We want our own robotic lawn mower for specialist garden-machinery dealers, with four driven wheels, because the gardens where they lose sales today are steep and rough. They install it and repair it on their own bench, so the blade, wheels and battery have to come off with ordinary hand tools. Plan on 2,000 a year. Dealers will sell it at around 3,500 euros, which leaves us about 1,100 to build it, including a share of the tooling.

It should look after 3,000 m² by itself, run 4 hours on a charge and climb 60%. All four wheels must stay on the ground when one front wheel stands 60 mm higher than the other, and turning on the spot mustn't tear the turf. The owner sets the cutting height anywhere from 35 to 65 mm without reaching underneath. It lives outside and gets hosed down, so IPX5. One person has to carry it and get it into a car: 18 kg at most, and no more than 800 x 550 x 400 mm.

It has to work with the boundary wires and charging docks that are already in people's gardens. The dock has two sprung contacts 48 mm apart, 176 mm above the ground, and gives 29.4 V at up to 5 A. For safety we go by EN 50636-2-107. On top of that I want the blade standing still within 2 seconds of a stop, the machine noticing anything it runs into at less than 50 N, and no running away downhill when somebody stops it on a slope.

---

## What a 60% lawn asks

I plan for 15.8 kg, or 155 N. A 60% slope is 31 degrees, so the pull is 155 x 0.514 = 80 N. I estimate the centre of mass 126 mm ahead of the rear axle and 160 mm up. It then tips backwards at 126 / 160 = 79%. The wheelbase is 382 mm, so the front wheels carry 155 x 126 / 382 = 51 N on the level. Nose up on 60% only about 10 N is left, so the rear pair must be able to climb alone.

For area, a 250 mm cut at 0.5 m/s covers 0.25 x 0.5 x 3,600 = 450 m²/h. One pass over 3,000 m² takes 6.7 h before overlap, which is two charges.

## Four wheels on rough ground

| Question | Option | Verdict |
|---|---|---|
| Keeping contact | Rigid frame | Rocks on three wheels with one front wheel 60 mm up |
| | Four sprung arms | Works, but needs four arms, springs and moving drives |
| | **Two bodies on a lengthwise pivot** | One passive joint; chosen for cost |
| Turning | Skid steering | Drags the front tyres sideways, 382 mm ahead of the axle |
| | **Steered front wheels** | Roll round the middle of the rear axle at about 65 degrees |
| Cutting height | Raise the body | Moves axles and steering too |
| | **Raise blade and motor** | One screw, two rods |
| Covers | Thermoformed | Cheap tools, but bosses and seal seats must be added |
| | **Injection moulded** | Bosses, seats and rims come with the shell |

The front track is 352 mm, so a 60 mm difference needs asin(60 / 352) = 10 degrees of roll. The pivot allows 12 each way before a steel arm meets rubber buffers.

The pivot also takes the reaction of the rear drives. At their joint peak that is 30 N m. The two bushes sit 33 mm apart, so each sees about 910 N, or 3 MPa over 20 x 15 mm. The stainless pin is 20 mm with a 14 mm bore, and bends at 30,000 / 592 = 51 MPa. The bore takes the 7 mm loom between the bodies.

## Rear drives and wheels

Each rear wheel has a 42 mm planetary gearmotor, rated 7 N m at 31 rpm. On a 324 mm wheel that gives 0.53 m/s, and 14 / 0.162 = 86 N for the pair against the slope's 80 N. Rolling drag comes on top, and may call on their 15 N m peak. A 360 mm wheel would drop this to 78 N and fall short.

The wheel turns on its own shaft in two 6804 bearings, so the gearbox carries mainly torque, through a cross pin in a slot. The bearing centres are only 10 mm apart, because coupling, bearings and seal share the 40 mm between the tub and the wheel's hub. With 100 N up and 40 N sideways at the tyre, the outer bearing sees about 950 N; its static rating is about 2.3 kN. The tyres are airless, with fins between tread and inner band, so they can't puncture.

## Steered, driven front wheels

The wheels are 112 mm across, with a flat hub motor inside each: 1.2 N m at 85 rpm, again 0.5 m/s. The kingpin stands over the tyre's middle to within 2 mm, so drive force hardly steers it.

Nose down on 60%, each front wheel carries 39 N. Turning it on the spot takes roughly 39 x 0.8 x 0.02 = 0.6 N m. A 0.7 N m gearmotor through 20 and 50 teeth gives 1.75 N m before losses. Travel is 90 degrees each way. The motor cable climbs inside the carrier and the kingpin's 12 mm bore, and pegs keep it from being twisted off.

The kingpin can drop 6 mm when the mower is lifted, which tells a sensor at its top.

## Blade that moves, motor that stays dry

A four-pointed blade sits directly on a 3,000 rpm motor; there is no belt to service. The motor stands in a cup on two 10 mm rods. An M8 x 1.25 screw at 100 rpm moves it at 2.1 mm/s, and its 3-degree lead holds height without power. Travel is 30 to 75 mm. A bellows closes the gap between cup and floor. A comb-edged shield travels with the blade and ends 3 mm below it.

## Touching things

The bumper slides 20 mm on two shoulder screws. Each spring gives about 1 N/mm and 13 N at rest. The sensors switch after 5 mm: 2 x 18 = 36 N for a central push, less at a corner.

## Water, dock and cables

The dock's 29.4 V fits seven lithium cells in series. Its contacts meet two stainless knobs on the tail, since the nose has the moving bumper.

Large mouldings warp, so covers and hatch close on 5 mm sponge squeezed to 3.2 mm. With 0.5 mm of warp either way it stays 26 to 46% squeezed. The rear body breathes through one membrane vent, and the front deck breathes through the pivot pin's bore. The pack has its own bay below, so changing it never opens the electronics.

## Pieces at 2,000 a year

| Pieces | Material | Process, and what it asks |
|---|---|---|
| Tub, chassis, deck sides, hatch | PP-GF30 | Moulded; stiff and takes up little water; draft, even walls |
| Covers, pod, neck, lid, hinge plate, bumper | ASA | Moulded; stands sunlight |
| Wheel discs and rims, arches, motor cup, steering gears and bridges | PA6-GF30 | Moulded; close seats cut afterwards |
| Drive flanges, pivot blocks, carriers | A380 | Die-cast, then bored, reamed or tapped |
| Shafts, pins, rods | Stainless 303 | Turned |
| Arch stays, motor ring, lift plate | Aluminium 5052 | Laser-cut flat; no tool to pay for |
| Blade | Stainless 420 | Laser-cut, hardened, ground |
| Tyres, bellows, boot | EPDM | Pressed in moulds |
| Gaskets | EPDM sponge | Die-cut |

Motors, pack, bearings, seals, screen and sensors are bought. Steering and lift share a 37 mm gearmotor size, and rear drives and steering share one bearing size.

## Building and servicing

Rear drives are finished on the bench: bearings pressed, seal fitted, gearmotor last so that no press force reaches it. Then they go into the tub. The front deck is built complete, with the loom plugged in and its cover closed, and its pivot pin slides into the rear body. The stop arm, main board and rear cover follow, then pack, arches and rear wheels.

The blade comes off with four M5 screws, a wheel with one screw behind a snap cap, the pack after eight hatch screws.

## Check against the brief

Two changes asked for below before release aren't in the model yet: the four wheel brakes, for which its pivot and stop arm must still move forward, and the sensing edges.

- **Size:** met as drawn, 695 x 474 x 357 mm over tyres, knobs and pod. The sensing edges and the moved pivot asked for below must fit into the 105 mm of length and 76 mm of width still free.
- **Mass:** met as drawn, 15.8 kg. Brakes and sensing edges come on top and are still to be weighed: the limit leaves 2.2 kg, but above 15.8 x 86 / 80 = 17.0 kg a 60% slope pulls harder than the rear pair's rated 86 N.
- **Climb 60%:** to be tested. The rated 86 N covers the slope's 80 N but leaves little for rolling in grass, so the motors may run above their rating; grip on wet grass is open too. Before release the drag has to be measured, and if drag and slope together take more than 86 N once brakes and sensing edges are fitted, the rear wheels need gearmotors with a higher rated torque.
- **60 mm between front wheels:** met, 73 mm at the stops.
- **Turning without tearing turf:** to be tested.
- **Cutting height:** met, 30 to 75 mm by motor.
- **3,000 m²:** two charges for a bare pass; overlap to be tested. Slopes above about 50% are driven twice for one cut, which adds to this.
- **4 hours:** 25.9 V x 10.5 Ah / 56 W = 4.9 h as drawn; the 56 W mean is to be tested. The pack has 3.5 Ah cells because 2.9 Ah ones would give 8.7 Ah and 4.0 h, with no margin, and the wheel brakes asked for below will draw more. Over 4 hours it can give 25.9 x 10.5 / 4 = 68 W. That leaves 68 - 56 = 12 W, or 3 W to hold off each brake, to be checked on the brakes chosen.
- **IPX5 and EN 50636-2-107:** to be tested.
- **Boundary wire:** two pick-up coils in the nose; to be tested on existing loops.
- **Dock:** contacts met, 48 mm apart at 176 mm; backing into existing docks, with the tail's sensing edge fitted, to be tested.
- **Blade stop in 2 s:** estimated 1.6 s with the motor braked on resistors; to be tested.
- **Contact under 50 N:** partly missed. What meets the bumper is felt at 36 N by spring rate, with friction to be tested. The bumper doesn't feel objects lower than 146 mm, ones that hang higher than 204 mm, those that pass beside it and meet a deck side or a wheel (the rear ones stand 33 mm further out), or anything behind when reversing. Before release, sensing edges that trip under 50 N must cover these places, standing clear of the turning and steered wheels and of the knobs that meet the dock; how low the front one can hang over rough ground has to be tested.
- **No running away:** missed, and still to be tested. A stop shorts the wheel motors but nothing locks them. I estimate a creep of 35 mm/s nose up and 0.1 m/s nose down on 60%. Nose down the rear pair carries only 155 x 0.857 - 2 x 39 = 55 N and can't hold 80 N, so before release all four wheel motors need spring-applied brakes that power holds off; these cost money, and room in tub and carriers. The rear motors end only 4 mm from the stop arm, so pivot and arm must move forward to let their brakes in; whether locked tyres find the grip of 80 / 133 = 0.6 that the slope asks has to be tested on wet grass.
- **Hand tools:** met for blade, wheels and pack.
- **1,100 euros:** not costed; parts, assembly and the tooling share at 2,000 a year have to be added up before release. The passive pivot, laser-cut plates and shared motor and bearing sizes serve it; four brakes, the sensing edges and larger cells count against it.

Trade-offs I accept:
- From about 50% uphill the front wheels hang in their drop and look "lifted". Overriding that signal by tilt would also keep the blade running when someone lifts the nose on a steep slope, so nothing overrides it, and the blade stops whenever these wheels hang. Such slopes are mown on the way down only, which needs careful testing.
- The loom must not fill the pivot's bore, or the front deck can't breathe.
- At 0.5 m/s the mower carries 2.0 J and the bumper springs absorb 0.9 J; braking and the end stops take the rest.

design.py (build123d, millimetres) builds the pieces and their assembly, and ends with product, the parts list, where each made piece names the folder of its shop programs. Its other words: bodies: what moves as one, the first standing still; joins: how the copies of a body hold; joints: a tree, each at 0 in the pose drawn; stops: copies that meet at the end of a range; couples: gears, screws, belts and cables; followers: pushed along until they touch; rolls: how it runs on the floor; springs: their two ends; cables: drawn only; order: each copy with the way it comes from, and how far; show: about six seconds of the product at work; along: threaded on before the wire is fixed; slings: cloth or cord fast to two bodies; yearly: how many are made in a year; spec: the ratings, loads, sizes and flows of such a product; drives: what moves each axis; tools: tool points with their payload. Part 1 of 4:

FILE: design.py
"""Articulated four-wheel-drive robot mower. The rear axle stands over the origin, the nose points to -x, the left side is -y."""

import functools
import math

from build123d import *


CUT = Mode.SUBTRACT
SIDES = (-1, 1)  # left, right
WALL = 3  # tub, chassis and covers
THIN = 2.5  # small mouldings
DRAFT = math.tan(math.radians(1.5))
PIN_DRAFT = math.tan(math.radians(0.7))  # bosses, ribs and bores
LEAST_DRAFT = math.tan(math.radians(0.55))
SHUT_DRAFT = math.tan(math.radians(3))  # open edges, beside which a mould's halves shut on each other
COVE, THIN_COVE, RIB_COVE = WALL / 2, THIN / 2, 1  # inside corners between walls, and at the roots of ribs

# Axes
AXLE_Z = 162  # rear axle and body pivot; the rear tyre's radius
REAR_Y = 206  # half the rear track
FRONT_R = 56  # front tyre's radius
KING_X, KING_Y = -382, 176  # kingpins
BLADE_X = -222
BLADE_D = 250
CUT_Z, CUT_LOW, CUT_HIGH = 50, 30, 75  # cutting height
ROLL, STEER, BUMP, DROP, PRESS, LID_OPEN, KEY_TURN = 12, 90, 20, 6, 3, 141.6, 90  # travels


# ---------------------------------------------------------------- ways of drawing

PILOT = {2.9: 2.3, 3.5: 2.8, 4.2: 3.3, 4.8: 3.8}
FLIP = Rot(0, 180, 0)


def polar(r, angle, about=(0, 0)):
    return about[0] + r * math.cos(math.radians(angle)), about[1] + r * math.sin(math.radians(angle))


def both(half):
    """A plan from its left half, which runs from nose to tail."""
    return [*half, *[(x, -y, *r) for x, y, *r in reversed(half) if y]]


def pairs(*spots):
    return [(x, side * y) for x, y in spots for side in SIDES]


def oblong(x0, x1, y0, y1, r=0):
    return [(x0, y0, r), (x1, y0, r), (x1, y1, r), (x0, y1, r)]


def outline(corners, z=0, inset=0):
    """A closed wire through corners (x, y, radius), moved inward by inset."""
    spots = [Vector(c[0], c[1], z) for c in corners]
    hand = math.copysign(1, sum(a.cross(b).Z for a, b in zip(spots, spots[1:] + spots[:1])))
    runs = []
    for k, corner in enumerate(corners):
        into, out = (spots[k] - spots[k - 1]).normalized(), (spots[(k + 1) % len(spots)] - spots[k]).normalized()
        turn = math.atan2(into.cross(out).Z, into.dot(out))
        left = Vector(-into.Y - out.Y, into.X + out.X).normalized()
        tip = spots[k] + left * (hand * inset / math.cos(turn / 2))
        if len(corner) > 2 and corner[2]:
            r = max(corner[2] - inset * hand * math.copysign(1, turn), 0.3)
            leg = r * abs(math.tan(turn / 2))
            runs.append((tip - into * leg, tip + left * math.copysign(r / math.cos(turn / 2) - r, turn), tip + out * leg))
        else:
            runs.append((tip,))
    edges = []
    for run, after in zip(runs, runs[1:] + runs[:1]):
        edges += [Edge.make_three_point_arc(*run)] if len(run) == 3 else []
        edges.append(Edge.make_line(run[-1], after[0]))
    return Wire(edges)


def tier(plan, *levels):
    """A drafted body on a plan, through levels (z, inset)."""
    return Solid.make_loft([outline(plan, z, inset) for z, inset in levels], ruled=True)


def drafted(plan, root, tip, slope=DRAFT, inset=0):
    """A plan at the height root, which narrows toward the height tip."""
    return tier(plan, *sorted([(root, inset), (tip, inset + slope * abs(tip - root))]))


def slab(plan, z0, z1):
    return Solid.extrude(Face(outline(plan, z0)), (0, 0, z1 - z0))


def block(x0, x1, y0, y1, z0, z1):
    return slab(oblong(x0, x1, y0, y1), z0, z1)


def across(profile, y0, y1):
    """A side profile (x, z, radius), extruded along y."""
    return Solid.extrude(Pos(0, y0, 0) * (Plane.XZ * Face(outline(profile))), (0, y1 - y0, 0))


def turned(profile, angle=360):
    """A section (r, z, radius), revolved about z."""
    return Solid.revolve(Plane.XZ * Face(outline(profile)), angle, Axis.Z)


def rod(d, z0, z1, at=(0, 0)):
    return Solid.make_cylinder(d / 2, abs(z1 - z0), Plane((*at, min(z0, z1))))


def post(d, tip, root, at=(0, 0), slope=PIN_DRAFT):
    """A boss or a core pin: d across at the height tip, and wider toward its root."""
    return Solid.make_cone(d / 2, d / 2 + slope * abs(root - tip), abs(root - tip), Plane((*at, tip), z_dir=(0, 0, root - tip)))


def rib(a, b, tip, root, thick=1.4):
    """A rib from a to b, thick at its free edge."""
    run = Vector(*b) - Vector(*a)
    bar = drafted(oblong(0, run.length, -thick / 2, thick / 2), tip, root, -PIN_DRAFT)
    return Pos(*a) * Rot(0, 0, math.degrees(math.atan2(run.Y, run.X))) * bar


def facing(at, way, x_dir=None):
    """A place whose z points along way."""
    return Plane(at, z_dir=way, x_dir=x_dir or ((0, 1, 0) if abs(way[0]) > 0.99 else Vector(1, 0, 0) - Vector(way) * way[0])).location


def outward(x, y, z, side):
    """A place on one side whose z points away from the middle and whose y points up."""
    return facing((x, side * y, z), (0, side, 0), (-side, 0, 0))


def pilot(screw, mouth, end, at=(0, 0), stiff=False):
    """The hole for a thread-forming screw; it is wider in a stiff plastic."""
    return post(PILOT[screw] + stiff * 0.11 * screw - 2 * LEAST_DRAFT * abs(end - mouth), end, mouth, at, LEAST_DRAFT)


def ring_of(count, shape, start=0):
    return [Rot(0, 0, start + k * 360 / count) * shape for k in range(count)]


def eased(body, end, radius):
    """A body with the edges of its lowest (0) or highest (-1) face rounded."""
    return body.fillet(radius, body.faces().sort_by(Axis.Z)[end].edges())


def inside_corners(body, x=(-600, 600), y=(0, 600), z=(0, 600)):
    """The sharp inside edges of a body whose middles lie in a box; y holds for both sides."""
    sides = {}
    for face in body.faces():
        for edge in face.edges():
            at = edge @ 0.5
            if all(lo <= v <= hi for v, (lo, hi) in zip((at.X, abs(at.Y), at.Z), (x, y, z))):
                sides.setdefault(edge, []).append((face.normal_at(at), edge % 0.5))
    return [edge for edge, (first, *others) in sides.items() if others and first[0].cross(others[0][0]).dot(first[1]) < -0.3]


def roofed(body, roof, radius, above):
    """What of body lies under roof, with the edges round its top rounded."""
    solid = (body & roof).solid()
    tops = [f for f in solid.faces() if f.bounding_box().min.Z > above]
    edges = [e for f in tops for e in f.edges()]
    return solid.fillet(radius, [e for e in edges if edges.count(e) == 1])


# ---------------------------------------------------------------- the skin
# Each form is the outside of a shell; with t, it is the same surface t further in.

SEAM_Z = 183  # front cover's lower edge
WAIST_Y, DECK_END, FACE_X = 96, -98, -437
FRONT_BASE = [(-411, -214, 30), (-337, -214, 26), (-337, -WAIST_Y, 58), (DECK_END, -WAIST_Y, 12)]
FRONT_PLAN = both([(-463, -44, 18), (-435, -76, 14), *FRONT_BASE])
CHASSIS_PLAN = both([(FACE_X, -65, 30), *FRONT_BASE])
NOSE_Z = 218  # the nose overhangs from here up
FRONT_ROOF = [(-490, 228), (-300, 248), (-80, 256)]
CREASE, CREASE_STEP = 18, 0.6  # a crease runs round the cover, this far under its roof
HUMP_PLAN = both([(-416, -54, 40), (-364, -84, 70), (-270, -76, 200), (-116, -72, 36)])
HUMP_ROOF = [(-450, 254), (-300, 269), (-80, 271)]
NECK_PLAN = both([(-289, -50, 38), (-122, -50, 26)])
NECK_Z, POD_Z, POD_TOP = 283, 305, 353
POD_PLAN = both([(-303, -44, 14), (-270, -65, 50), (-112, -65, 16)])
POD_SHOULDER = [(-320, 325), (-220, 334), (-100, 337)]
CROWN_PLAN = both([(-284, -42, 24), (-240, -58, 90), (-118, -58, 26)])
INSERT_PLAN = oblong(-256, -140, -33, 33, 5)

RIM_Z = 205  # rear cover's lower edge
REAR_FRONT, REAR_HALF, TAIL_X = -74, 152, 168
REAR_PLAN = both([(REAR_FRONT, -REAR_HALF, 20), (120, -REAR_HALF, 40), (TAIL_X, -70, 80)])
ROOF_R = 157  # the rear cover is arched about the axle
TAIL_Z = 244
ROOF_FALL = 11  # from the middle to the sides


def under(line, t=0):
    """All that lies under an arc through three points (x, z), lowered by t."""
    arc = [(x, -260, z - t) for x, z in line]
    foot = [arc[2], (arc[2][0], -260, 100), (arc[0][0], -260, 100), arc[0]]
    return Solid.extrude(Face(Wire([Edge.make_three_point_arc(*arc), *map(Edge.make_line, foot, foot[1:])])), (0, 520, 0))


@functools.cache
def deck_form(t=0):
    """The front cover's lower tier, with its lobes and nose."""
    return roofed(drafted(FRONT_PLAN, SEAM_Z - t, 275, inset=t), under(FRONT_ROOF, t), 8 - t, 215)


@functools.cache
def hump_form(t=0):
    """The hump that runs along the front cover, and the plinth of the neck."""
    hump = roofed(tier(HUMP_PLAN, (228, t * 1.2 - 8), (276, t * 1.2 + 20)), under(HUMP_ROOF, t), 12 - t, 245)
    plinth = tier(NECK_PLAN, (246, t - 13), (NECK_Z - t, t - 3))
    return hump.fuse(plinth.fillet(4 - t, plinth.faces().sort_by(Axis.Z)[-1].edges())).solid()


def crown_form(t=0):
    return tier(CROWN_PLAN, (322, t * 1.2 - 4), (POD_TOP - t, t * 1.2 + 20 - t * 0.75))


@functools.cache
def pod_form(t=0):
    body = roofed(drafted(POD_PLAN, POD_Z - t, 345, 2 * DRAFT, t), under(POD_SHOULDER, t), 5 - t, 315)
    top = crown_form(t)
    return body.fuse(top.fillet(5 - t, top.faces().sort_by(Axis.Z)[-1].edges()))


@functools.cache
def rear_form(t=0):
    """The rear cover: arched about the axle, crowned across, and running out into a tail."""
    sections = []
    for y in range(-168, 169, 42):
        fall = t + ROOF_FALL * (y / REAR_HALF) ** 4
        arch = [polar(ROOF_R - fall, a, (0, AXLE_Z)) for a in range(130, 39, -10)]
        line = [(x, y, z) for x, z in [*arch, (136, TAIL_Z + 6 - fall * 1.3), (155, TAIL_Z + 1 - fall), (180, TAIL_Z - 1 - fall)]]
        foot = [line[-1], (180, y, 150), (line[0][0], y, 150), line[0]]
        sections.append(Wire([Edge.make_spline(line, parameters=list(range(len(line)))), *map(Edge.make_line, foot, foot[1:])]))
    return roofed(drafted(REAR_PLAN, RIM_Z - t, 330, inset=t), Solid.make_loft(sections), 12 - t, 212)


# ---------------------------------------------------------------- rear body

# Covers and hatch close on closed-cell EPDM sponge. It takes 0.3 N a mm of seam, and stays 26 to 46% squeezed over 0.5 of warp either way
SPONGE, SEAL_GAP = 5, 3.2
SPONGE_GIVE = (SPONGE - SEAL_GAP) / 2  # the gaskets are drawn free, in the middle of their gaps
LEDGE_Z = RIM_Z - SEAL_GAP
TUB_FLOOR, TUB_INSET = 120, 5
TUB_PART = LEDGE_Z - WALL
BAY_PLAN, BAY_FOOT, BAY_ROOF = oblong(38, 107, -84, 84, 4), 104, 186  # battery bay, open below
PACK = (41.5, 103.5, -81, 59, 110, 180)
PACK_LEAD, CONNECTOR_Z, GROMMET_HOLE = (88, 72), (140, 170), 18  # the pack unplugs in its bay; the connector passes the hole
HATCH_ENDS, HATCH_SIDES = pairs((48, 93), (96, 93)), pairs((29, 34), (116, 34))
HATCH_SCREWS = HATCH_ENDS + HATCH_SIDES
REAR_TOWERS = [(x, y, z) for x0, y0, z in ((-50, 124, 285), (44, 124, 285), (116, 108, 241)) for x, y in pairs((x0, y0))]
TOWER_STEP, TOWER_PILOT = 1.5, 17.5  # the cover's boss sits this deep in a tower; its hole
TOWER_SEAT, TOWER_HOLE = 10.2, 5  # the room round boss and screw takes up the shrinkage of two large mouldings
MAIN_AT, MAIN_SIZE, MAIN_HOLES = (78, -15, 200), (112, 158), [*pairs((-34, 66), (27, 66)), (0, 0)]
MOUNT_Y, MOUNT_SCREWS = 158, pairs((-29, 27), (29, 27))  # the face that a drive sits on
GEARBOX_FLANGE = 57
REAR_BLOCK_X, FRONT_BLOCK_X, BLOCK_L, BLOCK_SCREWS = -38, -130, 48, pairs((-17, 23.5), (17, 23.5))  # pivot blocks
INSERTS = {5: (6.4, 9.5), 6: (8, 12.7)}  # heat-set inserts, by their thread: hole and length
PIVOT_D, PIVOT_SEAT = 20, 23
BOOT_FROM, BOOT_TO, BOOT_LIP = -95, -71, 0.8  # each lip is bent back by so much
ARM_X, ARM_T, ARM_TIP = -12.4, 3, (38, 11)  # stop arm
BUFFER_AT, BUFFER_H = pairs((-8, 31)), 8
BUFFER_TOP = AXLE_Z - ARM_TIP[1] * math.cos(math.radians(ROLL)) - ARM_TIP[0] * math.sin(math.radians(ROLL))
GLAND_D, GLAND_DEEP = 8.7, 1.15  # for an O-ring of 5 x 1.5 round a stud or screw
KNOB_Y, KNOB_Z, KNOB_SEAT, KNOB_INSIDE = 24, 176, 168, 158  # charging knobs
KNOB_NUT_H = 4.7  # one nut holds a knob in the wall, and a second clamps the terminal on the first, so that no plastic carries the contact's pressure
KEY_Z, KEY_SEAT = 141, 162.5  # the main switch with its safety key, low on the tail
VENT_AT, VENT_D, VENT_L, VENT_AF = (138, 50), 12, 10, 17  # an M12 x 1.5 membrane vent behind the bay; the front deck breathes through the pivot pin
SWITCH_D, SWITCH_L, PLUNGER = 16, 20, 11  # M16 x 1 panel switch: its body, and its plunger's tip from the panel


def tub_form(t=0):
    body = drafted(REAR_PLAN, TUB_PART + 4 * t, TUB_FLOOR + t, inset=TUB_INSET + t - 4 * t * DRAFT)
    return body.fillet(6 - t, body.faces().sort_by(Axis.Z)[0].edges())


def bay_form(t=0, foot=BAY_FOOT):
    return drafted(BAY_PLAN, foot, BAY_ROOF + t, PIN_DRAFT, -t - PIN_DRAFT * (BAY_FOOT - foot))


def tower(x, y, top, floor, t=0):
    """A hollow screw tower that is open below; t of 2.5 gives its hollow. Those beside the steering gears are slimmer."""
    return post((14 if abs(y) > KING_Y else 16) - 2 * t, top + TOWER_STEP - t * 1.8, floor - t, (x, y))


def tower_holes(x, y, top, floor):
    return [tower(x, y, top, floor, 2.5), rod(TOWER_HOLE, top - 5, top + 1, (x, y)), rod(TOWER_SEAT, top, top + 2, (x, y))]


def spots(frame, holes):
    return [(frame[0] + x, frame[1] + y) for x, y in holes]


def insert_hole(size, mouth, end, at=(0, 0)):
    """The seat of a heat-set insert, and under it the core of its boss."""
    d, long = INSERTS[size]
    floor = mouth + math.copysign(long + 1, end - mouth)
    return [post(d, mouth, floor, at, -LEAST_DRAFT), post(d - 0.5 - 2 * LEAST_DRAFT * abs(end - floor), end, floor, at, LEAST_DRAFT)]


def block_posts(x, floor):
    return [post(12.5, AXLE_Z, floor, s) for s in spots((x, 0), BLOCK_SCREWS)]


def block_holes(x, floor):
    return [h for s in spots((x, 0), BLOCK_SCREWS) for h in insert_hole(5, AXLE_Z, floor, s)]


def tub_side_holes():
    """What the four slides of the tub's mould form, by the way they draw."""
    drive = lambda side: [outward(0, MOUNT_Y, AXLE_Z, side) * h for h in (post(GEARBOX_FLANGE + 0.3, -18, 1), *[pilot(4.8, 1, -13, s) for s in MOUNT_SCREWS])]
    return {"-Y": drive(-1), "+Y": drive(1), "-X": [facing((-80, 0, AXLE_Z), (1, 0, 0)) * rod(PIVOT_SEAT + 0.6, 0, 16.5)],
            "+X": [facing((KNOB_SEAT, side * KNOB_Y, KNOB_Z), (1, 0, 0)) * h for side in SIDES for h in (rod(5.3, 1, -11), rod(GLAND_D, 1, -GLAND_DEEP))]
            + [facing((KEY_SEAT, 0, KEY_Z), (1, 0, 0)) * rod(SWITCH_D + 0.2, 1, -5.5)]}


def make_rear_tub():
    floor, roof = TUB_FLOOR + WALL - 1, BAY_ROOF + WALL - 1
    corner, tail = Vector(*REAR_PLAN[1][:2]), Vector(*REAR_PLAN[2][:2])
    inward = (tail - corner).normalized().rotate(Axis.Z, 90)
    fins = [(corner + (tail - corner) * (k / 11) + inward * 0.5, inward * 7) for k in range(2, 9)]
    with BuildPart() as tub:
        add(tub_form())
        add(drafted(REAR_PLAN, TUB_PART, RIM_Z + 2, inset=-3))  # ledge and lip
        fillet(tub.faces().filter_by(Plane.XY).sort_by(Axis.Z)[1].inner_wires()[0].edges(), COVE)
        add([outward(0, MOUNT_Y, AXLE_Z, side) * post(GEARBOX_FLANGE + 9, 0, -13.5) for side in SIDES])  # mounts of the drives
        fillet(tub.edges(Select.NEW), COVE)
        add([rib((a.X, side * a.Y), (a.X + way.X, side * (a.Y + way.Y)), TUB_FLOOR + 12, TUB_PART + 1, 1.4) for a, way in fins for side in SIDES])
        for side in SIDES:  # bosses of the drives' screws, seats of the knobs
            add([outward(0, MOUNT_Y, AXLE_Z, side) * post(9.5, 0, -13.5, s) for s in MOUNT_SCREWS])
            add(facing((KNOB_SEAT, side * KNOB_Y, KNOB_Z), (1, 0, 0)) * post(14, 0, -7))
        add([facing((BOOT_TO, 0, AXLE_Z), (-1, 0, 0)) * post(32, 0, -4), facing((KEY_SEAT, 0, KEY_Z), (1, 0, 0)) * post(24, 0, -3)])
        add([tub_form(WALL), drafted(REAR_PLAN, RIM_Z + 3, LEDGE_Z, inset=-1)], mode=CUT)
        add([bay_form(WALL, TUB_FLOOR + 1), *[tower(*t, TUB_FLOOR + 1) for t in REAR_TOWERS], *block_posts(REAR_BLOCK_X, floor)])
        fillet(tub.edges(Select.NEW), COVE)
        add(drafted(BAY_PLAN, TUB_FLOOR + 1, BAY_FOOT, PIN_DRAFT, -WALL - 0.3))
        fillet(tub.edges(Select.NEW), COVE)
        add([post(8.4, BAY_FOOT, floor, s) for s in HATCH_SCREWS] + [rib((x, y - math.copysign(3, y)), (x, math.copysign(85, y)), BAY_FOOT + 2, floor) for x, y in HATCH_ENDS])
        add([rib((x + way * 3, y), (x + way * 8, y), BAY_FOOT + 2, floor) for x, y in HATCH_SIDES for way in [1 if x < PACK[0] else -1]])
        add([post(6, MAIN_AT[2], roof, s) for s in spots(MAIN_AT, MAIN_HOLES)])
        add([rib((REAR_BLOCK_X + x, y - math.copysign(3, y)), (REAR_BLOCK_X + x, 0), AXLE_Z - 18, floor) for x, y in BLOCK_SCREWS])
        add([rib((-67, y), (REAR_BLOCK_X + x, y), AXLE_Z - 3, floor, 1.8) for x, y in BLOCK_SCREWS[2:]])
        add([rib((REAR_BLOCK_X + x, y), (BAY_PLAN[0][0] - 1, y), BUFFER_TOP - BUFFER_H - 1, floor, 2) for x, y in BLOCK_SCREWS[2:]])  # they tie the pivot to the bay
        add([post(8, BUFFER_TOP - BUFFER_H, floor, s) for s in BUFFER_AT])
        add([drafted(oblong(KNOB_INSIDE, 161, y - 7, y + 7), KNOB_Z + 8, floor, -0.009) for y in (-KNOB_Y, KNOB_Y)])  # seats of the knobs' nuts
        add(drafted(oblong(KNOB_INSIDE + 0.15, 160.5, -13, 13), KEY_Z + 13, floor, -0.009))  # and of the switch's
        add([eased(bay_form(0, BAY_FOOT - 1), -1, COVE), rod(GROMMET_HOLE, BAY_ROOF - 1, BAY_ROOF + 4, PACK_LEAD), *[h for t in REAR_TOWERS for h in tower_holes(*t, TUB_FLOOR)]], mode=CUT)
        add([*[pilot(4.2, BAY_FOOT, TUB_FLOOR, s) for s in HATCH_SCREWS], *[pilot(2.9, MAIN_AT[2], roof + 1, s) for s in spots(MAIN_AT, MAIN_HOLES)],
             *block_holes(REAR_BLOCK_X, floor + 1), *[pilot(2.9, BUFFER_TOP, floor + 1, s) for s in BUFFER_AT], rod(VENT_D + 0.2, TUB_FLOOR - 1, TUB_FLOOR + WALL + 1, VENT_AT)], mode=CUT)
        add([h for holes in tub_side_holes().values() for h in holes], mode=CUT)
    return tub.part


def band(plan, outer, inner, z0, z1):
    """A flat ring between two insets of a plan."""
    return Solid.extrude(Face(outline(plan, z0, outer), [outline(plan, z0, inner)]), (0, 0, z1 - z0))


def make_rear_gasket():
    with BuildPart() as gasket:
        add(band(REAR_PLAN, -0.6, 4.4, 0, SPONGE))
    return gasket.part


HATCH_PLAN = oblong(23, 122, -99, 99, 12)
HATCH_Z = BAY_FOOT - SEAL_GAP


def make_hatch_gasket():
    """It lies round the hatch's rim."""
    with BuildPart() as gasket:
        add(band(BAY_PLAN, -4.7, 0.3, 0, SPONGE))
    return gasket.part


def make_battery_hatch():
    x0, x1, y0, y1, foot, _ = PACK
    with BuildPart() as hatch:
        add(drafted(HATCH_PLAN, HATCH_Z, HATCH_Z - WALL))
        add(drafted(BAY_PLAN, HATCH_Z - 1, foot + 5, inset=0.4))  # a rim that locates hatch and pack
        fillet(hatch.edges(Select.NEW), COVE)
        add(eased(drafted(oblong(x0 - 0.2, x1 + 0.2, y0 - 0.2, 81, 2), HATCH_Z, foot + 6, -PIN_DRAFT), 0, COVE), mode=CUT)
        add([rib((x0 - 2, y), (x1 + 1, y), foot, HATCH_Z - 1, 1.8) for y in range(y0 + 10, y1, 30)] + [rib((x0 - 2, y1 + 1.2), (x1 + 1, y1 + 1.2), foot + 4.5, HATCH_Z - 1, 1.8)])
        add([post(8.4, BAY_FOOT, HATCH_Z - 1, s) for s in HATCH_SCREWS])  # they set the gasket's squeeze
        add([rod(4.6, HATCH_Z - 4, BAY_FOOT, s) for s in HATCH_SCREWS], mode=CUT)
    return hatch.part


PAD_T = 8


def make_pack_pad():
    with BuildPart() as pad:
        with BuildSketch():
            RectangleRounded(50, 120, 6)
        extrude(amount=PAD_T)
    return pad.part


# The recess under the lid has a level floor for the hinge plate and a sloping one for the screen.
RECESS_Y, PLATE_Z, SCREEN_FROM, SCREEN_SLOPE, SCREEN_X = 70, 285, (12, 296), 19, 66  # sizes under the lid
SCREEN_Z = SCREEN_FROM[1] - (SCREEN_X - SCREEN_FROM[0]) * math.tan(math.radians(SCREEN_SLOPE))
SCREEN_AT = Pos(SCREEN_X, 0, SCREEN_Z) * Rot(0, SCREEN_SLOPE, 0)
STRIP_Y, STRIP_W, STRIP_R, STRIP_T, STRIP_ENDS, STRIP_SCREWS, STRIP_LAND = 78.5, 10, 155.4, 1.2, (110, 45.5), (102, 76, 50), 152.4
PROBE_AT, LANE_END = 43.7, 42  # rain runs down each strip and bridges the 2 mm to the head of a probe screw at its foot
STOP_X, STOP_D, STOP_TOP = -26, 40, 322
PLATE_SCREWS = pairs((-30, 50))
PLATE_BOSS = PLATE_Z - 13.5  # blind, so that the plate comes off from outside and no hole leads in


def recess_form(t=0):
    x, z = SCREEN_FROM
    floor = across([(-100, PLATE_Z - t), (x - 4 + t * 0.8, PLATE_Z - t, 2 + t), (x + t * 0.6, z - t * 1.25, COVE + WALL - t), (135, z - t * 1.06 - (135 - x) * math.tan(math.radians(SCREEN_SLOPE))), (135, 340), (-100, 340)], -90, 90)
    return floor & drafted(oblong(-110, 140, -RECESS_Y, RECESS_Y), 250, 345, -0.015, -t)


def drum(r, y0=-90, y1=90):
    """A cylinder about the axle."""
    return Solid.make_cylinder(r, y1 - y0, Plane((0, y0, AXLE_Z), x_dir=(0, 0, -1), z_dir=(0, 1, 0)))


def screen_window():
    return drafted(oblong(SCREEN_X - 39, SCREEN_X + 37, -56, 56, 3), 255, 300, -PIN_DRAFT)


def strip_screw(angle, side, r):
    x, z = polar(r, angle)
    return facing((x, side * STRIP_Y, AXLE_Z + z), (x / r, 0, z / r))


BROW_R, BROW_X, BROW_FOOT = 121, -92, RIM_Z + 2.5  # it starts above the tub's lip


def brow_form(t=0):
    """The round brow on the cover's front, about the body's pivot; it is open below."""
    dome = turned([(0, BROW_X + t), (BROW_R - 8 - t, BROW_X + 5 + t, 9 - t), (BROW_R - t, REAR_FRONT + 2.6), (0, REAR_FRONT + 2.6)])
    return (facing((0, 0, AXLE_Z), (1, 0, 0), (0, 0, -1)) * dome) & block(-100, 0, -130, 130, BROW_FOOT - t, 300)


def brow_hollow(t=WALL):
    return brow_form(t) & drafted(oblong(-120, REAR_FRONT + WALL - t, -140, 140), RIM_Z - 1, 300, 0.009)


def make_rear_cover(drilled=True):
    x0, x1 = (polar(STRIP_R + STRIP_T, a)[0] for a in (STRIP_ENDS[0], LANE_END))
    lanes = [oblong(x0 - 1, x1 + 1, side * STRIP_Y - 5.3, side * STRIP_Y + 5.3) for side in SIDES]
    with BuildPart() as cover:
        add(rear_form() - recess_form() - (rear_form(WALL) - recess_form(WALL)))
        fillet(inside_corners(cover.part, y=(RECESS_Y - 1, RECESS_Y + 2)), THIN_COVE)
        add(brow_form() - brow_hollow())
        add([(drum(STRIP_LAND + 2) - drum(STRIP_LAND)) & drafted(lane, 255, 330, -0.012, -0.2) for lane in lanes])  # lands for the strips' nuts
        fillet(inside_corners(cover.part, x=(x0 + 10, x1 - 10), y=(RECESS_Y + 2, STRIP_Y - 3)), THIN_COVE)
        fillet(inside_corners(cover.part, x=(BROW_X, REAR_FRONT + 2 * WALL), y=(0, 10), z=(BROW_FOOT + 1, PLATE_Z)), THIN_COVE)
        add([post(8.6, z, 320, (x, y)) & rear_form(WALL / 2) for x, y, z in REAR_TOWERS])
        add([rib((x, y), (x, math.copysign(REAR_HALF, y)), z + 4, 320, 1.2) & rear_form(WALL / 2) for x, y, z in REAR_TOWERS])  # they tie the bosses to the wall
        add([post(7.4, PLATE_BOSS, PLATE_Z - 1, s) for s in PLATE_SCREWS])
        add([drafted(lane, 255, 330, -0.012) - drum(STRIP_R) for lane in lanes], mode=CUT)
        add([screen_window(), rod(SWITCH_D + 0.2, PLATE_Z - 4, PLATE_Z + 1, (STOP_X, 0)), *[pilot(3.5, PLATE_Z, PLATE_BOSS + 2, s) for s in PLATE_SCREWS],
             *[pilot(4.2, z, z + TOWER_PILOT, (x, y)) for x, y, z in REAR_TOWERS]], mode=CUT)
        if drilled:
            add([strip_screw(a, side, STRIP_R) * rod(3.4, 1, -5) for a in (*STRIP_SCREWS, PROBE_AT) for side in SIDES], mode=CUT)
    return cover.part


def make_rain_strip():
    """About z; it lies on the cover's arch."""
    with BuildPart() as strip:
        add(turned(oblong(STRIP_R, STRIP_R + STRIP_T, -STRIP_W / 2, STRIP_W / 2), STRIP_ENDS[0] - STRIP_ENDS[1]))
        add([Rot(0, 0, a - STRIP_ENDS[1]) * facing((STRIP_R, 0, 0), (1, 0, 0)) * rod(3.4, -1, 2) for a in STRIP_SCREWS], mode=CUT)
    return strip.part


PLATE_PLAN, PLATE_R = oblong(-71, 6, -69.5, 69.5, 5), 150.5
HINGE_X, HINGE_Z, HINGE_Y, HINGE_W, HINGE_PIN, HINGE_SEAT = -58, 306.5, 47, 14, 3, 2.92
DIMPLES = [polar(r, a, (STOP_X, 0)) for r in (25, 28.5) for a in range(-96, 97, 12)]  # round the stop button
STOP_RIM = 300  # the button's rim stops under the plate's collar


def plate_form(t=0):
    return drafted(PLATE_PLAN, PLATE_Z - t, 320, inset=t) & drum(PLATE_R - t)


def hinge_holes(d, side):
    return outward(HINGE_X, HINGE_Y, HINGE_Z, side) * rod(d, -13, 13)


def make_hinge_plate():
    cheeks = [side * HINGE_Y + way * (HINGE_W / 2 + 2.4) for side in SIDES for way in SIDES]
    lug = [(HINGE_X - 6, 297), (HINGE_X + 6, 297), (HINGE_X + 4.3, HINGE_Z + 4.5, 3.8), (HINGE_X - 4.3, HINGE_Z + 4.5, 3.8)]
    with BuildPart() as plate:
        add(plate_form())
        add([across(lug, y - 3, y + 3) & drafted(oblong(-80, -40, y - 2.1, y + 2.1), 297, 312, PIN_DRAFT) for y in cheeks])
        add([rib((-67, y), (-52, y), 320, 290) & drum(PLATE_R + 3) for y in (-8, 8)])  # ribs ahead of the stop button
        add(roofed(drafted(PLATE_PLAN, PLATE_Z - THIN, 320, inset=THIN), drum(PLATE_R - THIN), THIN_COVE, PLATE_Z), mode=CUT)
        add([b & drum(PLATE_R - 1) for b in (post(STOP_D + 6, STOP_RIM, 315, (STOP_X, 0)), *[post(11.4, PLATE_Z, 315, s) for s in PLATE_SCREWS])])
        fillet(plate.edges(Select.NEW), THIN_COVE)
        add(Compound([post(2, 300, 315, s) for s in DIMPLES]) - drum(PLATE_R - 0.7), mode=CUT)
        add([post(STOP_D + 0.5, STOP_RIM, 316, (STOP_X, 0)), *[h for s in PLATE_SCREWS for h in (post(7.4, PLATE_Z + THIN, 316, s), rod(3.9, PLATE_Z, PLATE_Z + 4, s))],
             *[hinge_holes(HINGE_SEAT, side) for side in SIDES]], mode=CUT)
    return plate.part


LID_FROM, LID_TO, LID_FOOT = -50, 121.5, 258.8


def make_lid():
    notch = STOP_D / 2 + 4
    plan = [(LID_FROM, -69.3, 3), (LID_TO, -69.3, 10), (LID_TO, 69.3, 10), (LID_FROM, 69.3, 3), (LID_FROM, notch, 3), (STOP_X + notch, notch, notch - 2), (STOP_X + notch, -notch, notch - 2), (LID_FROM, -notch, 3)]
    with BuildPart() as lid:
        add(drafted(plan, LID_FOOT, 321, 0.012))
        add([drafted(oblong(HINGE_X, LID_FROM + 4, side * HINGE_Y - HINGE_W / 2, side * HINGE_Y + HINGE_W / 2), 300, 321, PIN_DRAFT, 0.1) for side in SIDES])
        add(drum(ROOF_R), mode=Mode.INTERSECT)
        add(drafted(oblong(LID_TO - 7, LID_TO - 4, -22, 22, 1), 262, 276))  # finger rib
        fillet(inside_corners(lid.part, x=(LID_TO - 8, LID_TO - 6), y=(0, 1)), THIN_COVE)
        add(drum(ROOF_R - THIN), mode=CUT)
        add([outward(HINGE_X, HINGE_Y, HINGE_Z, side) * rod(7.6, -HINGE_W / 2, HINGE_W / 2) for side in SIDES])
        add([hinge_holes(HINGE_PIN + 0.25, side) for side in SIDES], mode=CUT)
    return lid.part


def make_stop_button():
    """Its stem works the switch; its skirt meets the cover first and takes the hand's force."""
    r, foot, stem, top = STOP_D / 2, PLATE_Z + PRESS, PLATE_Z + PLUNGER, STOP_TOP
    roof = top - THIN
    with BuildPart() as button:
        add(turned([(0, top), (r - 0.3, top, 4), (r, STOP_RIM), (r + 2, STOP_RIM), (r + 2.05, STOP_RIM - 2), (r - 0.1, STOP_RIM - 2), (r - 0.3, foot), (r - 2, foot), (r - 2.5, roof, 2),
                    (9.8, roof), (9.7, roof - 3), (8.4, roof - 3), (8.3, roof), (0, roof)]))
        add([rib((-3, 0), (3, 0), stem, roof + 1), rib((0, -3), (0, 3), stem, roof + 1)])
    return button.part


STOP_SPRING = dict(wire=1.4, outer=23, active_coils=5, free_length=45, fitted_length=STOP_TOP - THIN - PLATE_Z)
BUMP_SPRING = dict(wire=1.2, outer=13, active_coils=11, free_length=55, fitted_length=41.8)


def coil(spring):
    with BuildPart() as tube:
        with BuildSketch():
            Circle(spring["outer"] / 2)
            Circle(spring["outer"] / 2 - spring["wire"], mode=CUT)
        extrude(amount=spring["fitted_length"])
    return tube.part


def make_stop_spring():
    return coil(STOP_SPRING)


def make_bumper_spring():
    return coil(BUMP_SPRING)


KNOB = [(0, -22), (2, -22), (2.5, -21.5), (2.5, 0), (10, 0), (10, 9, 4), (0, 9)]


def make_charging_knob():
    with BuildPart() as knob:
        add(turned(KNOB))
    return knob.part


# ---------------------------------------------------------------- rear drive and wheel; z runs outward

FLANGE_T, FLANGE_L, GEARBOX_SCREWS = 4, 40, [polar(25, a) for a in (0, 90, 180, 270)]
INNER_BEARING, OUTER_BEARING, REAR_SEAL, HEX_FROM, SHAFT_END, HEX_AF, CROSS_PIN = 14, 24, 33, 41, 59, 17, 8.5
BEARING_SEAT = 15.99  # 32 N7
SHAFT_FOOT, SLOT_W, SLOT_END, SLOT_LEAD = 3, 4.06, CROSS_PIN + 2.5, 0.5  # the gearbox's cross pin slides into a slot, after the bearings are pressed on
FLANGE_BACK = [(16.5, 0), (BEARING_SEAT, 0.5), (BEARING_SEAT, INNER_BEARING + 7), (14, INNER_BEARING + 7)]
FLANGE_FRONT = [(18, FLANGE_L), (17.5, FLANGE_L - 1), (17.5, REAR_SEAL - 0.4), (BEARING_SEAT, REAR_SEAL - 0.4), (BEARING_SEAT, OUTER_BEARING), (14, OUTER_BEARING), (14, INNER_BEARING + 7)]


def make_drive_flange(machined=True):
    bore = [(0, 0), *FLANGE_BACK, *FLANGE_FRONT[-2::-1], (0, FLANGE_L)] if machined else [(0, 0), (15.5, 0), (15, 20.5), (13.4, 20.5), (13.5, 24.5), (15.1, 24.5), (15.4, 33), (16.7, 33), (17, FLANGE_L), (0, FLANGE_L)]
    with BuildPart() as flange:
        add(drafted(oblong(-37, 37, -35, 35, 8), 0, FLANGE_T, 2 * DRAFT))
        add(turned([(0, FLANGE_T - 1), (21.9, FLANGE_T - 1), (21.9, FLANGE_T), (20.9, FLANGE_T, 0.6), (20.3, FLANGE_L), (0, FLANGE_L)]))
        add([turned(bore), turned([(29.3, 0), (31.6, 0), (31.5, 1.15), (29.4, 1.15)])], mode=CUT)  # seats; groove of the O-ring
        add([post(4.5, 0, FLANGE_T, s, 0.04) for s in GEARBOX_SCREWS] + [post(5.3, 0, FLANGE_T, s, 0.04) for s in MOUNT_SCREWS], mode=CUT)
    return flange.part


CLIP_20 = OUTER_BEARING + 7
WHEEL_SHAFT = [(11.2, SHAFT_FOOT), (11.7, SHAFT_FOOT + 0.5), (11.7, INNER_BEARING), (10, INNER_BEARING), (10, CLIP_20), (9.5, CLIP_20), (9.5, CLIP_20 + 1.3), (10, CLIP_20 + 1.3), (10, HEX_FROM - 0.7), (9.7, HEX_FROM), (9.7, SHAFT_END - 1), (8.4, SHAFT_END)]


def drilling(d, mouth, depth):
    """A drilled hole with its point; depth is signed."""
    return turned([(0, mouth), (d / 2, mouth), (d / 2, mouth + depth), (0, mouth + depth + math.copysign(0.3 * d, depth))])


def hexagon(af):
    return [polar(af / math.sqrt(3), a) for a in range(0, 360, 60)]


def make_wheel_shaft():
    slot = both([(SHAFT_FOOT, -SLOT_W / 2 - SLOT_LEAD), (SHAFT_FOOT + SLOT_LEAD, -SLOT_W / 2), (SLOT_END, -SLOT_W / 2)])
    with BuildPart() as shaft:
        add(turned([(0, SHAFT_FOOT), *WHEEL_SHAFT, (0, SHAFT_END)]))
        add(rod(24, HEX_FROM, SHAFT_END) - slab(hexagon(HEX_AF - 0.1), HEX_FROM, SHAFT_END), mode=CUT)
        add([drilling(10, SHAFT_FOOT, 15), drilling(8, SHAFT_END, -16), drilling(6.8, SHAFT_END, -21), facing((0, 0, 0), (1, 0, 0), (0, 0, 1)) * slab(slot, -12, 12)], mode=CUT)
    return shaft.part


TYRE_R, TYRE_HALF, TYRE_WALL, STUDS, BEAD_R, BEAD_Z, BEAD_IN = 157, 31, 2.8, 36, 117, 24, 137
RING_IN, RING_OUT, RIM_FLANGE, RIM_SCREWS = 112, 140, 142.7, [polar(124, a) for a in range(0, 360, 45)]
SCAR = 0.8  # room for what is left of a gate
HUB_Z = SHAFT_END + MOUNT_Y - REAR_Y  # the disc bears on the shaft's end here
WASHER_Z = HUB_Z + 3.5
CAP_ENDS = (HUB_Z + 1.6, WASHER_Z + 8.5)


def make_rear_tyre():
    """Airless: fins carry the tread on an inner band, and the pockets between them open toward the body."""
    side_z, band_r, under_tread = 29.5, BEAD_IN + TYRE_WALL, TYRE_R - TYRE_WALL
    stud = facing((TYRE_R - 1.5, 0, 0), (1, 0, 0)) * drafted(oblong(-5.8, 5.8, -5.2, 5.2), 0, AXLE_Z - TYRE_R + 1.5, 0.18)
    outer_lug = across([(147, 28), (148, TYRE_HALF), (159.5, TYRE_HALF, 4), (161.5, 21), (155, 20), (153, 27)], -7, 7)
    inner_lug = across([(155.5, -20), (161.5, -21), (159.5, -TYRE_HALF, 3), (155.5, -TYRE_HALF)], -7, 7)
    bar = across([(145, 28.5), (145.5, 30.6), (152, 30.6), (152.5, 26.5)], -1.5, 1.5)
    fin = across([(band_r - 1, -27.5), (under_tread + 1, -27.5), (under_tread + 1, 21), (153.3, 25.8), (149, 28), (band_r - 1, 28)], -1.1, 1.1)
    half = 180 / STUDS
    with BuildPart() as tyre:
        add(turned([(BEAD_R, BEAD_Z), (BEAD_R, 28.5), (RING_OUT + SCAR, 28.5), (RING_OUT + SCAR, side_z), (TYRE_R, side_z, 9), (TYRE_R, -side_z, 1), (under_tread, -side_z),
                    (under_tread - 0.6, side_z - TYRE_WALL, 6), (band_r, side_z - TYRE_WALL), (band_r, -28.5), (BEAD_IN, -28.5), (BEAD_IN - 1.3, BEAD_Z)]))
        add([*ring_of(STUDS, stud), *[s for z in (-12, 12) for s in ring_of(STUDS, Pos(0, 0, z) * stud, half)]])
        add([*ring_of(STUDS, outer_lug), *ring_of(STUDS, inner_lug)])
        add([*ring_of(STUDS, fin, half), *ring_of(STUDS, bar, half)])
        add([rod(11.4, 20, 30, s) for s in RIM_SCREWS], mode=CUT)
    return tyre.part


def dish(t=0):
    """The wheel's face from hub to ring, t under its skin."""
    return [(14, HUB_Z + 1.5 - t), (23, HUB_Z + 1.5 - t), (98 + t, 1 - t, 2 + t), (100 + t, 9 - t), (109 + t, 10 - t, 1 + t), (RING_IN + t, TYRE_HALF - t, 3.5 - t)]


def make_wheel_disc():
    with BuildPart() as disc:
        add(turned([(0, WASHER_Z), (13.5, WASHER_Z), *dish(), (RING_OUT - 0.1, TYRE_HALF, 1), (RING_OUT, TYRE_HALF - WALL), *dish(WALL)[::-1], (0, HUB_Z)]))
        add(drafted([(x, y, 3) for x, y in hexagon(HEX_AF + 7)], HUB_Z + 1, -7, PIN_DRAFT))
        add([r & turned([(0, -7), (14, -7), (96, -1.5), (96, 0), (14, HUB_Z + 1), (0, HUB_Z + 1)]) for r in ring_of(6, rib((11, 0), (95, 0), -8, 14, 1.6))])
        add([post(11, BEAD_Z, TYRE_HALF - 1, s) for s in RIM_SCREWS])
        add([tier(hexagon(HEX_AF + 0.05), (-7, -0.6), (-6, -0.15), (HUB_Z, 0)), rod(8.6, 0, 20), *[h for s in RIM_SCREWS for h in (rod(3.9, 20, 30, s), post(7, BEAD_Z + THIN, 32, s, DRAFT))]], mode=CUT)
    return disc.part


def make_wheel_rim():
    top = BEAD_IN - 1.5
    with BuildPart() as rim:
        add(turned([(BEAD_R, BEAD_Z), (top, BEAD_Z, 2), (BEAD_IN - 0.2, -28.5, THIN_COVE), (RIM_FLANGE - 0.04, -28.5), (RIM_FLANGE, -TYRE_HALF), (BEAD_IN - 2.5, -TYRE_HALF), (top - THIN, BEAD_Z - WALL, THIN_COVE), (BEAD_R, BEAD_Z - WALL)]))
        add([post(7.4, 9, BEAD_Z - 1, s) for s in RIM_SCREWS] + ring_of(8, rib((127, 0), (top - 1, 0), 11, BEAD_Z - 1)))
        add([pilot(3.5, 8, BEAD_Z, s, stiff=True) for s in RIM_SCREWS], mode=CUT)
    return rim.part


def bead(r, z):
    """A snap bead under a washer of radius r whose underside is at z."""
    return [(r + 0.2, z + 0.1), (r - 0.55, z - 0.55), (r - 0.55, z - 0.75), (r + 0.3, z - 1.9)]


def make_hub_cap():
    foot, top = CAP_ENDS
    with BuildPart() as cap:
        add(turned([(0, top), (22, top, 2), (22.3, foot), *bead(20, WASHER_Z)[::-1], (20.05, top - 2, 1), (0, top - 2)]))
    return cap.part


# The arch is drawn with z along the line it is moulded on, and y outward from the tyre's middle.
ARCH_X, ARCH_R, ARCH_CROWN, ARCH_T, ARCH_TILT, ARCH_ENDS = -4, 180, 48, 2.6, 62, (-149, 139)
ARCH_EDGE = 0.5  # blunts the band's lower edge
ARCH_LUGS, LUG_R, STAY_T, STAY_W = (96, 38), 163, 5, 18
LUG_Y = MOUNT_Y + FLANGE_T + STAY_T - REAR_Y


def crown(t):
    """The arch's crowned band, and all inside it, t under its skin."""
    r = ARCH_CROWN - t
    with BuildPart() as band_:
        with BuildSketch(Plane.XY):
            with BuildLine():
                arc = [(ARCH_R - ARCH_CROWN + math.sqrt(r * r - y * y), y) for y in (-27, 0, 27)]
                ThreePointArc(*arc)
                Polyline(arc[2], (arc[2][0], 60), (0, 60), (0, -60), (arc[0][0], -60), arc[0])
            make_face()
        revolve(axis=Axis.Y)
    return Rot(0, 90, 0) * band_.part


def arch_lug(angle):
    """A place at a lug's screw, z outward."""
    return Rot(0, ARCH_TILT - angle, 0) * Pos(0, LUG_Y, LUG_R) * Rot(-90, 0, 0)


@functools.cache
def make_right_arch():
    with BuildPart() as arch:
        add(crown(0) & drafted(oblong(-ARCH_ENDS[1], -ARCH_ENDS[0], -25.5, 25.5, 22), 92, 185, 0.012))
        add(crown(ARCH_T), mode=CUT)
        fillet(arch.edges(Select.NEW), ARCH_EDGE)
        for angle in ARCH_LUGS:
            x0, x1 = (174 * math.sin(math.radians(ARCH_TILT - angle + way * 7.5)) for way in SIDES)
            add((crown(-1.8) & drafted(oblong(x0, x1, LUG_Y, 10, 3), 120, 185, 0.012)) - crown(ARCH_T))  # pad
        for angle in ARCH_LUGS:
            add(Rot(0, ARCH_TILT - angle, 0) * (across([(-19, 171), (-6, 155), (6, 155), (19, 171), (0, 172)], LUG_Y, LUG_Y + 5) - Pos(0, LUG_Y + 4, LUG_R) * Rot(-1, 0, 0) * block(-30, 30, 0, 5, -20, 20)))
        add([arch_lug(angle) * rod(4.5, -1, 6) for angle in ARCH_LUGS], mode=CUT)
    return arch.part


def make_left_arch():
    with BuildPart() as arch:
        add(mirror(make_right_arch(), Plane.XZ, mode=Mode.PRIVATE))
    return arch.part


STAY_SCREWS = [polar(LUG_R, a, (ARCH_X, 0)) for a in ARCH_LUGS]


def make_arch_stay(tapped=True):
    with BuildPart() as stay:
        with BuildSketch() as flat:
            RectangleRounded(84, 88, 10)
            for end in STAY_SCREWS:
                with Locations(Pos(end[0] / 2, end[1] / 2) * Rot(0, 0, math.degrees(math.atan2(end[1], end[0])))):
                    SlotCenterToCenter(math.hypot(*end), STAY_W)
            Circle(30, mode=CUT)
            with Locations(*MOUNT_SCREWS):
                Circle(2.75, mode=CUT)
            if tapped:
                with Locations(*STAY_SCREWS):
                    Circle(2, mode=CUT)
        extrude(amount=STAY_T)
    return stay.part


# ---------------------------------------------------------------- body pivot

PIN_SCREWS, BLOCK_TOP, BUSH_FLANGE = (-12, 12), 16.5, 1.5
PIN_FROM, PIN_STEP, PIN_TO, PIN_BORE, PIN_FLATS = FRONT_BLOCK_X - BLOCK_L / 2, REAR_BLOCK_X - BLOCK_L / 2 - BUSH_FLANGE, -6, 14, 17
PIN_CLIP, BLOCK_Y = ARM_X + ARM_T, 30
PIVOT_PIN = [(10.5, PIN_FROM), (11.48, PIN_FROM + 1), (11.48, PIN_STEP), (9.98, PIN_STEP), (9.98, PIN_CLIP), (9.5, PIN_CLIP), (9.5, PIN_CLIP + 1.3), (9.98, PIN_CLIP + 1.3), (9.98, PIN_TO - 0.5), (9.5, PIN_TO)]


def make_pivot_block(machined=True):
    half = BLOCK_L / 2
    bore = [(0, -half), (12, -half), (11.5, 0.5 - half), (11.5, half - 0.5), (12, half), (0, half)] if machined else [(0, -half), (11.2, -half), (10.5, 0), (11.2, half), (0, half)]
    with BuildPart() as housing:
        add(facing((0, 0, 0), (1, 0, 0)) * rod(31, -half, half))
        add(drafted(oblong(1 - half, half - 1, -BLOCK_Y, BLOCK_Y, 5), 0, 4, 2 * DRAFT))
        add([post(9, BLOCK_TOP, 10, (x, 0), 2 * DRAFT) for x in PIN_SCREWS])
        add([facing((0, 0, 0), (1, 0, 0)) * turned(bore), *[post(5.4, 0, 4, s, 0.04) for s in BLOCK_SCREWS]], mode=CUT)
        if machined:
            add([rod(5.5, 5, BLOCK_TOP, (x, 0)) for x in PIN_SCREWS], mode=CUT)
    return housing.part


def make_pivot_pin():
    """Along z, which is the mower's x; its x is up."""
    with BuildPart() as pin:
        add(turned([(PIN_BORE / 2, PIN_FROM), *PIVOT_PIN, (PIN_BORE / 2, PIN_TO)]))
        add([block(-12, 12, way * PIN_FLATS / 2, way * 12, ARM_X, PIN_TO) for way in SIDES], mode=CUT)
        add([facing((0, 0, FRONT_BLOCK_X + x), (1, 0, 0)) * rod(5, 0, 12) for x in PIN_SCREWS], mode=CUT)
    return pin.part


def make_stop_arm():
    y, z = ARM_TIP
    with BuildPart() as arm:
        with BuildSketch():
            Polygon((-y, -z), (-18, -z), (-10, -16), (10, -16), (18, -z), (y, -z), (y, -2), (10, 16), (-10, 16), (-y, -2), align=None)
            with BuildSketch(mode=CUT):
                Circle(PIVOT_D / 2 + 0.1)
                Rectangle(PIN_FLATS + 0.15, 30, mode=Mode.INTERSECT)
        extrude(amount=ARM_T)
    return arm.part


def make_pivot_boot():
    long, r = BOOT_TO - BOOT_FROM + 2 * BOOT_LIP, PIVOT_SEAT / 2
    with BuildPart() as boot:
        add(turned([(r - 0.6, 3), (13.5, 0), (15.5, 0), (15.5, 1), (r + 2.5, 4.5), (r + 2.7, long / 2), (r + 2.5, long - 4.5), (15.5, long - 1), (15.5, long), (13.5, long), (r - 0.6, long - 3)]))
    return boot.part


# ---------------------------------------------------------------- front deck

CHASSIS_TOP, CHASSIS_FLOOR, CHASSIS_WALL = SEAM_Z - SEAL_GAP, 138, 3.4

LIP_IN, LIP_OUT, LIP_TOP, LIP_GAP = 1.1, 2.6, SEAM_Z + 2, 86  # a lip stands round the cover, except under its nose
FLOOR_TOP = CHASSIS_FLOOR + WALL
FRONT_TOWERS = [(x, y, z) for x0, y0, z in ((-404, 86, 218), (-349.5, 189, 221), (-300, 76, 228), (-124, 76, 235)) for x, y in pairs((x0, y0))]
LOBE_TOWERS = FRONT_TOWERS[2:4]
BOSS_TIES = [(x, side * y) for x, y in ((-436, 86), (-337, 189), (-300, WAIST_Y + 6), (-124, WAIST_Y)) for side in SIDES]  # where a rib from each meets the wall
KING_D, KING_SEAL, TOP_BEARING, BRIDGE_Z = 17, CHASSIS_FLOOR + 9, 186, 169  # bush and bearing stand 47 apart
BRIDGE_SCREWS = [(way * x, y) for x, y in ((21, -26), (21, -62), (13, 28)) for way in SIDES]
BRIDGE_TIES = [(-46, -26, 2), (46, -26, 2), (-16, 35, 7.5), (13, 39, 2)]  # from its posts to the walls: end and thickness; the post hard by the wall is joined fully
LOWER_SEAT, SEAL_SEAT, UPPER_SEAT, SEAT_STOCK = 19, 28, 31.94, 0.3  # the seats of bush and bearing are moulded under size and milled
CUP_HOLE, COLLAR_D, COLLAR_Z = 83, 88, 128
LIFT_X, ROD_Y, ROD_D, SOCKET_TOP, STEP_Z = BLADE_X - 50, 27, 10, 156, 150
STEP_BUSH = (5, 8, 8, 11, 1.5)  # under the lift screw: bore, outside, length, flange and its thickness
FRONT_AT, FRONT_SIZE, FRONT_HOLES = (-345, 0, 154), (114, 130), [*pairs((-51, 59), (51, 59)), (-51, 0), (51, 0)]  # front board
SIDE_SCREWS = [(-262, 82), (-206, 82), (-150, 82)]  # deck sides
CROSS_RIB_X, BLOCK_RIB_TOP = -174, AXLE_Z - 3  # the ribs beside the pivot block end on a rib from wall to wall
GUIDE_Y, GUIDE_Z, GUIDE_SEAT, GUIDE_L, GUIDE_WASHER = 34, 163, -440.5, 50, 1.6  # bumper guides, loose enough to swing by 5 degrees
GUIDE_HEAD = FACE_X - 0.9 + CHASSIS_WALL + DRAFT * (CHASSIS_TOP - GUIDE_Z + 6.5)  # their heads stop on the wall
SENSOR_PITCH, SENSOR_OFFSET = 7, 7  # a flange-mount sensor: its holes from its middle, and its body from them
BUMP_SENSOR_X, BUMP_SENSOR_Z = -423, 149.7  # a sensor looks up at each guide's head, across a gap of 0.8
BUMP_SENSOR_SCREWS = [(BUMP_SENSOR_X, side * GUIDE_Y + way * SENSOR_PITCH) for side in SIDES for way in SIDES]
COILS, COIL_Z = pairs((-416, 60)), 151
HOOD_FROM, HOOD_Y, HOOD_FOOT = -482, 52, 151  # the bumper slides over it
HOOD_ROOM = (HOOD_FOOT + THIN, CHASSIS_TOP - THIN)  # floor and ceiling at its mouth, which guide the bumper's tongue
STUB_FROM, ARM_Y, ARM_Z, ARM_END = -441, 202, (156, 175), -434
COMB_X, COMB_Y, COMB_FOOT = -424, 98, 72


def steering(side):
    """A kingpin's place; y points outward."""
    return Pos(KING_X, side * KING_Y) * Rot(0, 0, 90 - side * 90)


def chassis_form(t=0):
    body = drafted(CHASSIS_PLAN, CHASSIS_TOP + t, CHASSIS_FLOOR + t, inset=t * CHASSIS_WALL / WALL - 0.9 - t * DRAFT)
    return body.fillet(5 - t, body.faces().sort_by(Axis.Z)[0].edges())


def king_seat(bored=True):
    """From below the seat of the kingpin's bush, from above that of its seal."""
    z, r, seal = KING_SEAL, LOWER_SEAT / 2 - (0 if bored else SEAT_STOCK), SEAL_SEAT / 2
    return turned([(0, CHASSIS_FLOOR - 1), (r, CHASSIS_FLOOR - 1), (r, z), (seal, z), (seal, z + 7), (seal + 0.5, z + 7.6), (0, z + 7.6)])


def king_pockets():
    """They core out the tower's foot, between six ribs."""
    groove = turned([(12.6, CHASSIS_FLOOR - 1), (16.2, CHASSIS_FLOOR - 1), (16, KING_SEAL - WALL), (12.8, KING_SEAL - WALL)])
    return (groove - ring_of(6, rib((10, 0), (19, 0), CHASSIS_FLOOR - 2, KING_SEAL, 2))).solids()


def tower_web(x, y, t=0):
    """It joins a tower in a lobe fully to the wall; t of 2.5 gives its hollow, which is open below."""
    return drafted(oblong(x, x + 11 - t, y - 6 + t, y + 6 - t, 0.4 * t), CHASSIS_TOP - 2 - t, CHASSIS_FLOOR + 1 - t, -PIN_DRAFT)


def chassis_side_holes():
    return {"+X": [facing((BOOT_FROM, 0, AXLE_Z), (1, 0, 0)) * rod(PIVOT_SEAT + 0.6, 1, -8)],
            "-X": [facing((GUIDE_SEAT, y, GUIDE_Z), (-1, 0, 0)) * turned([(0, 1), (5.6, 1), (5.6, -2.5), (4.2, -2.5), (4.2, -7.5), (0, -7.5)]) for y in (-GUIDE_Y, GUIDE_Y)]}
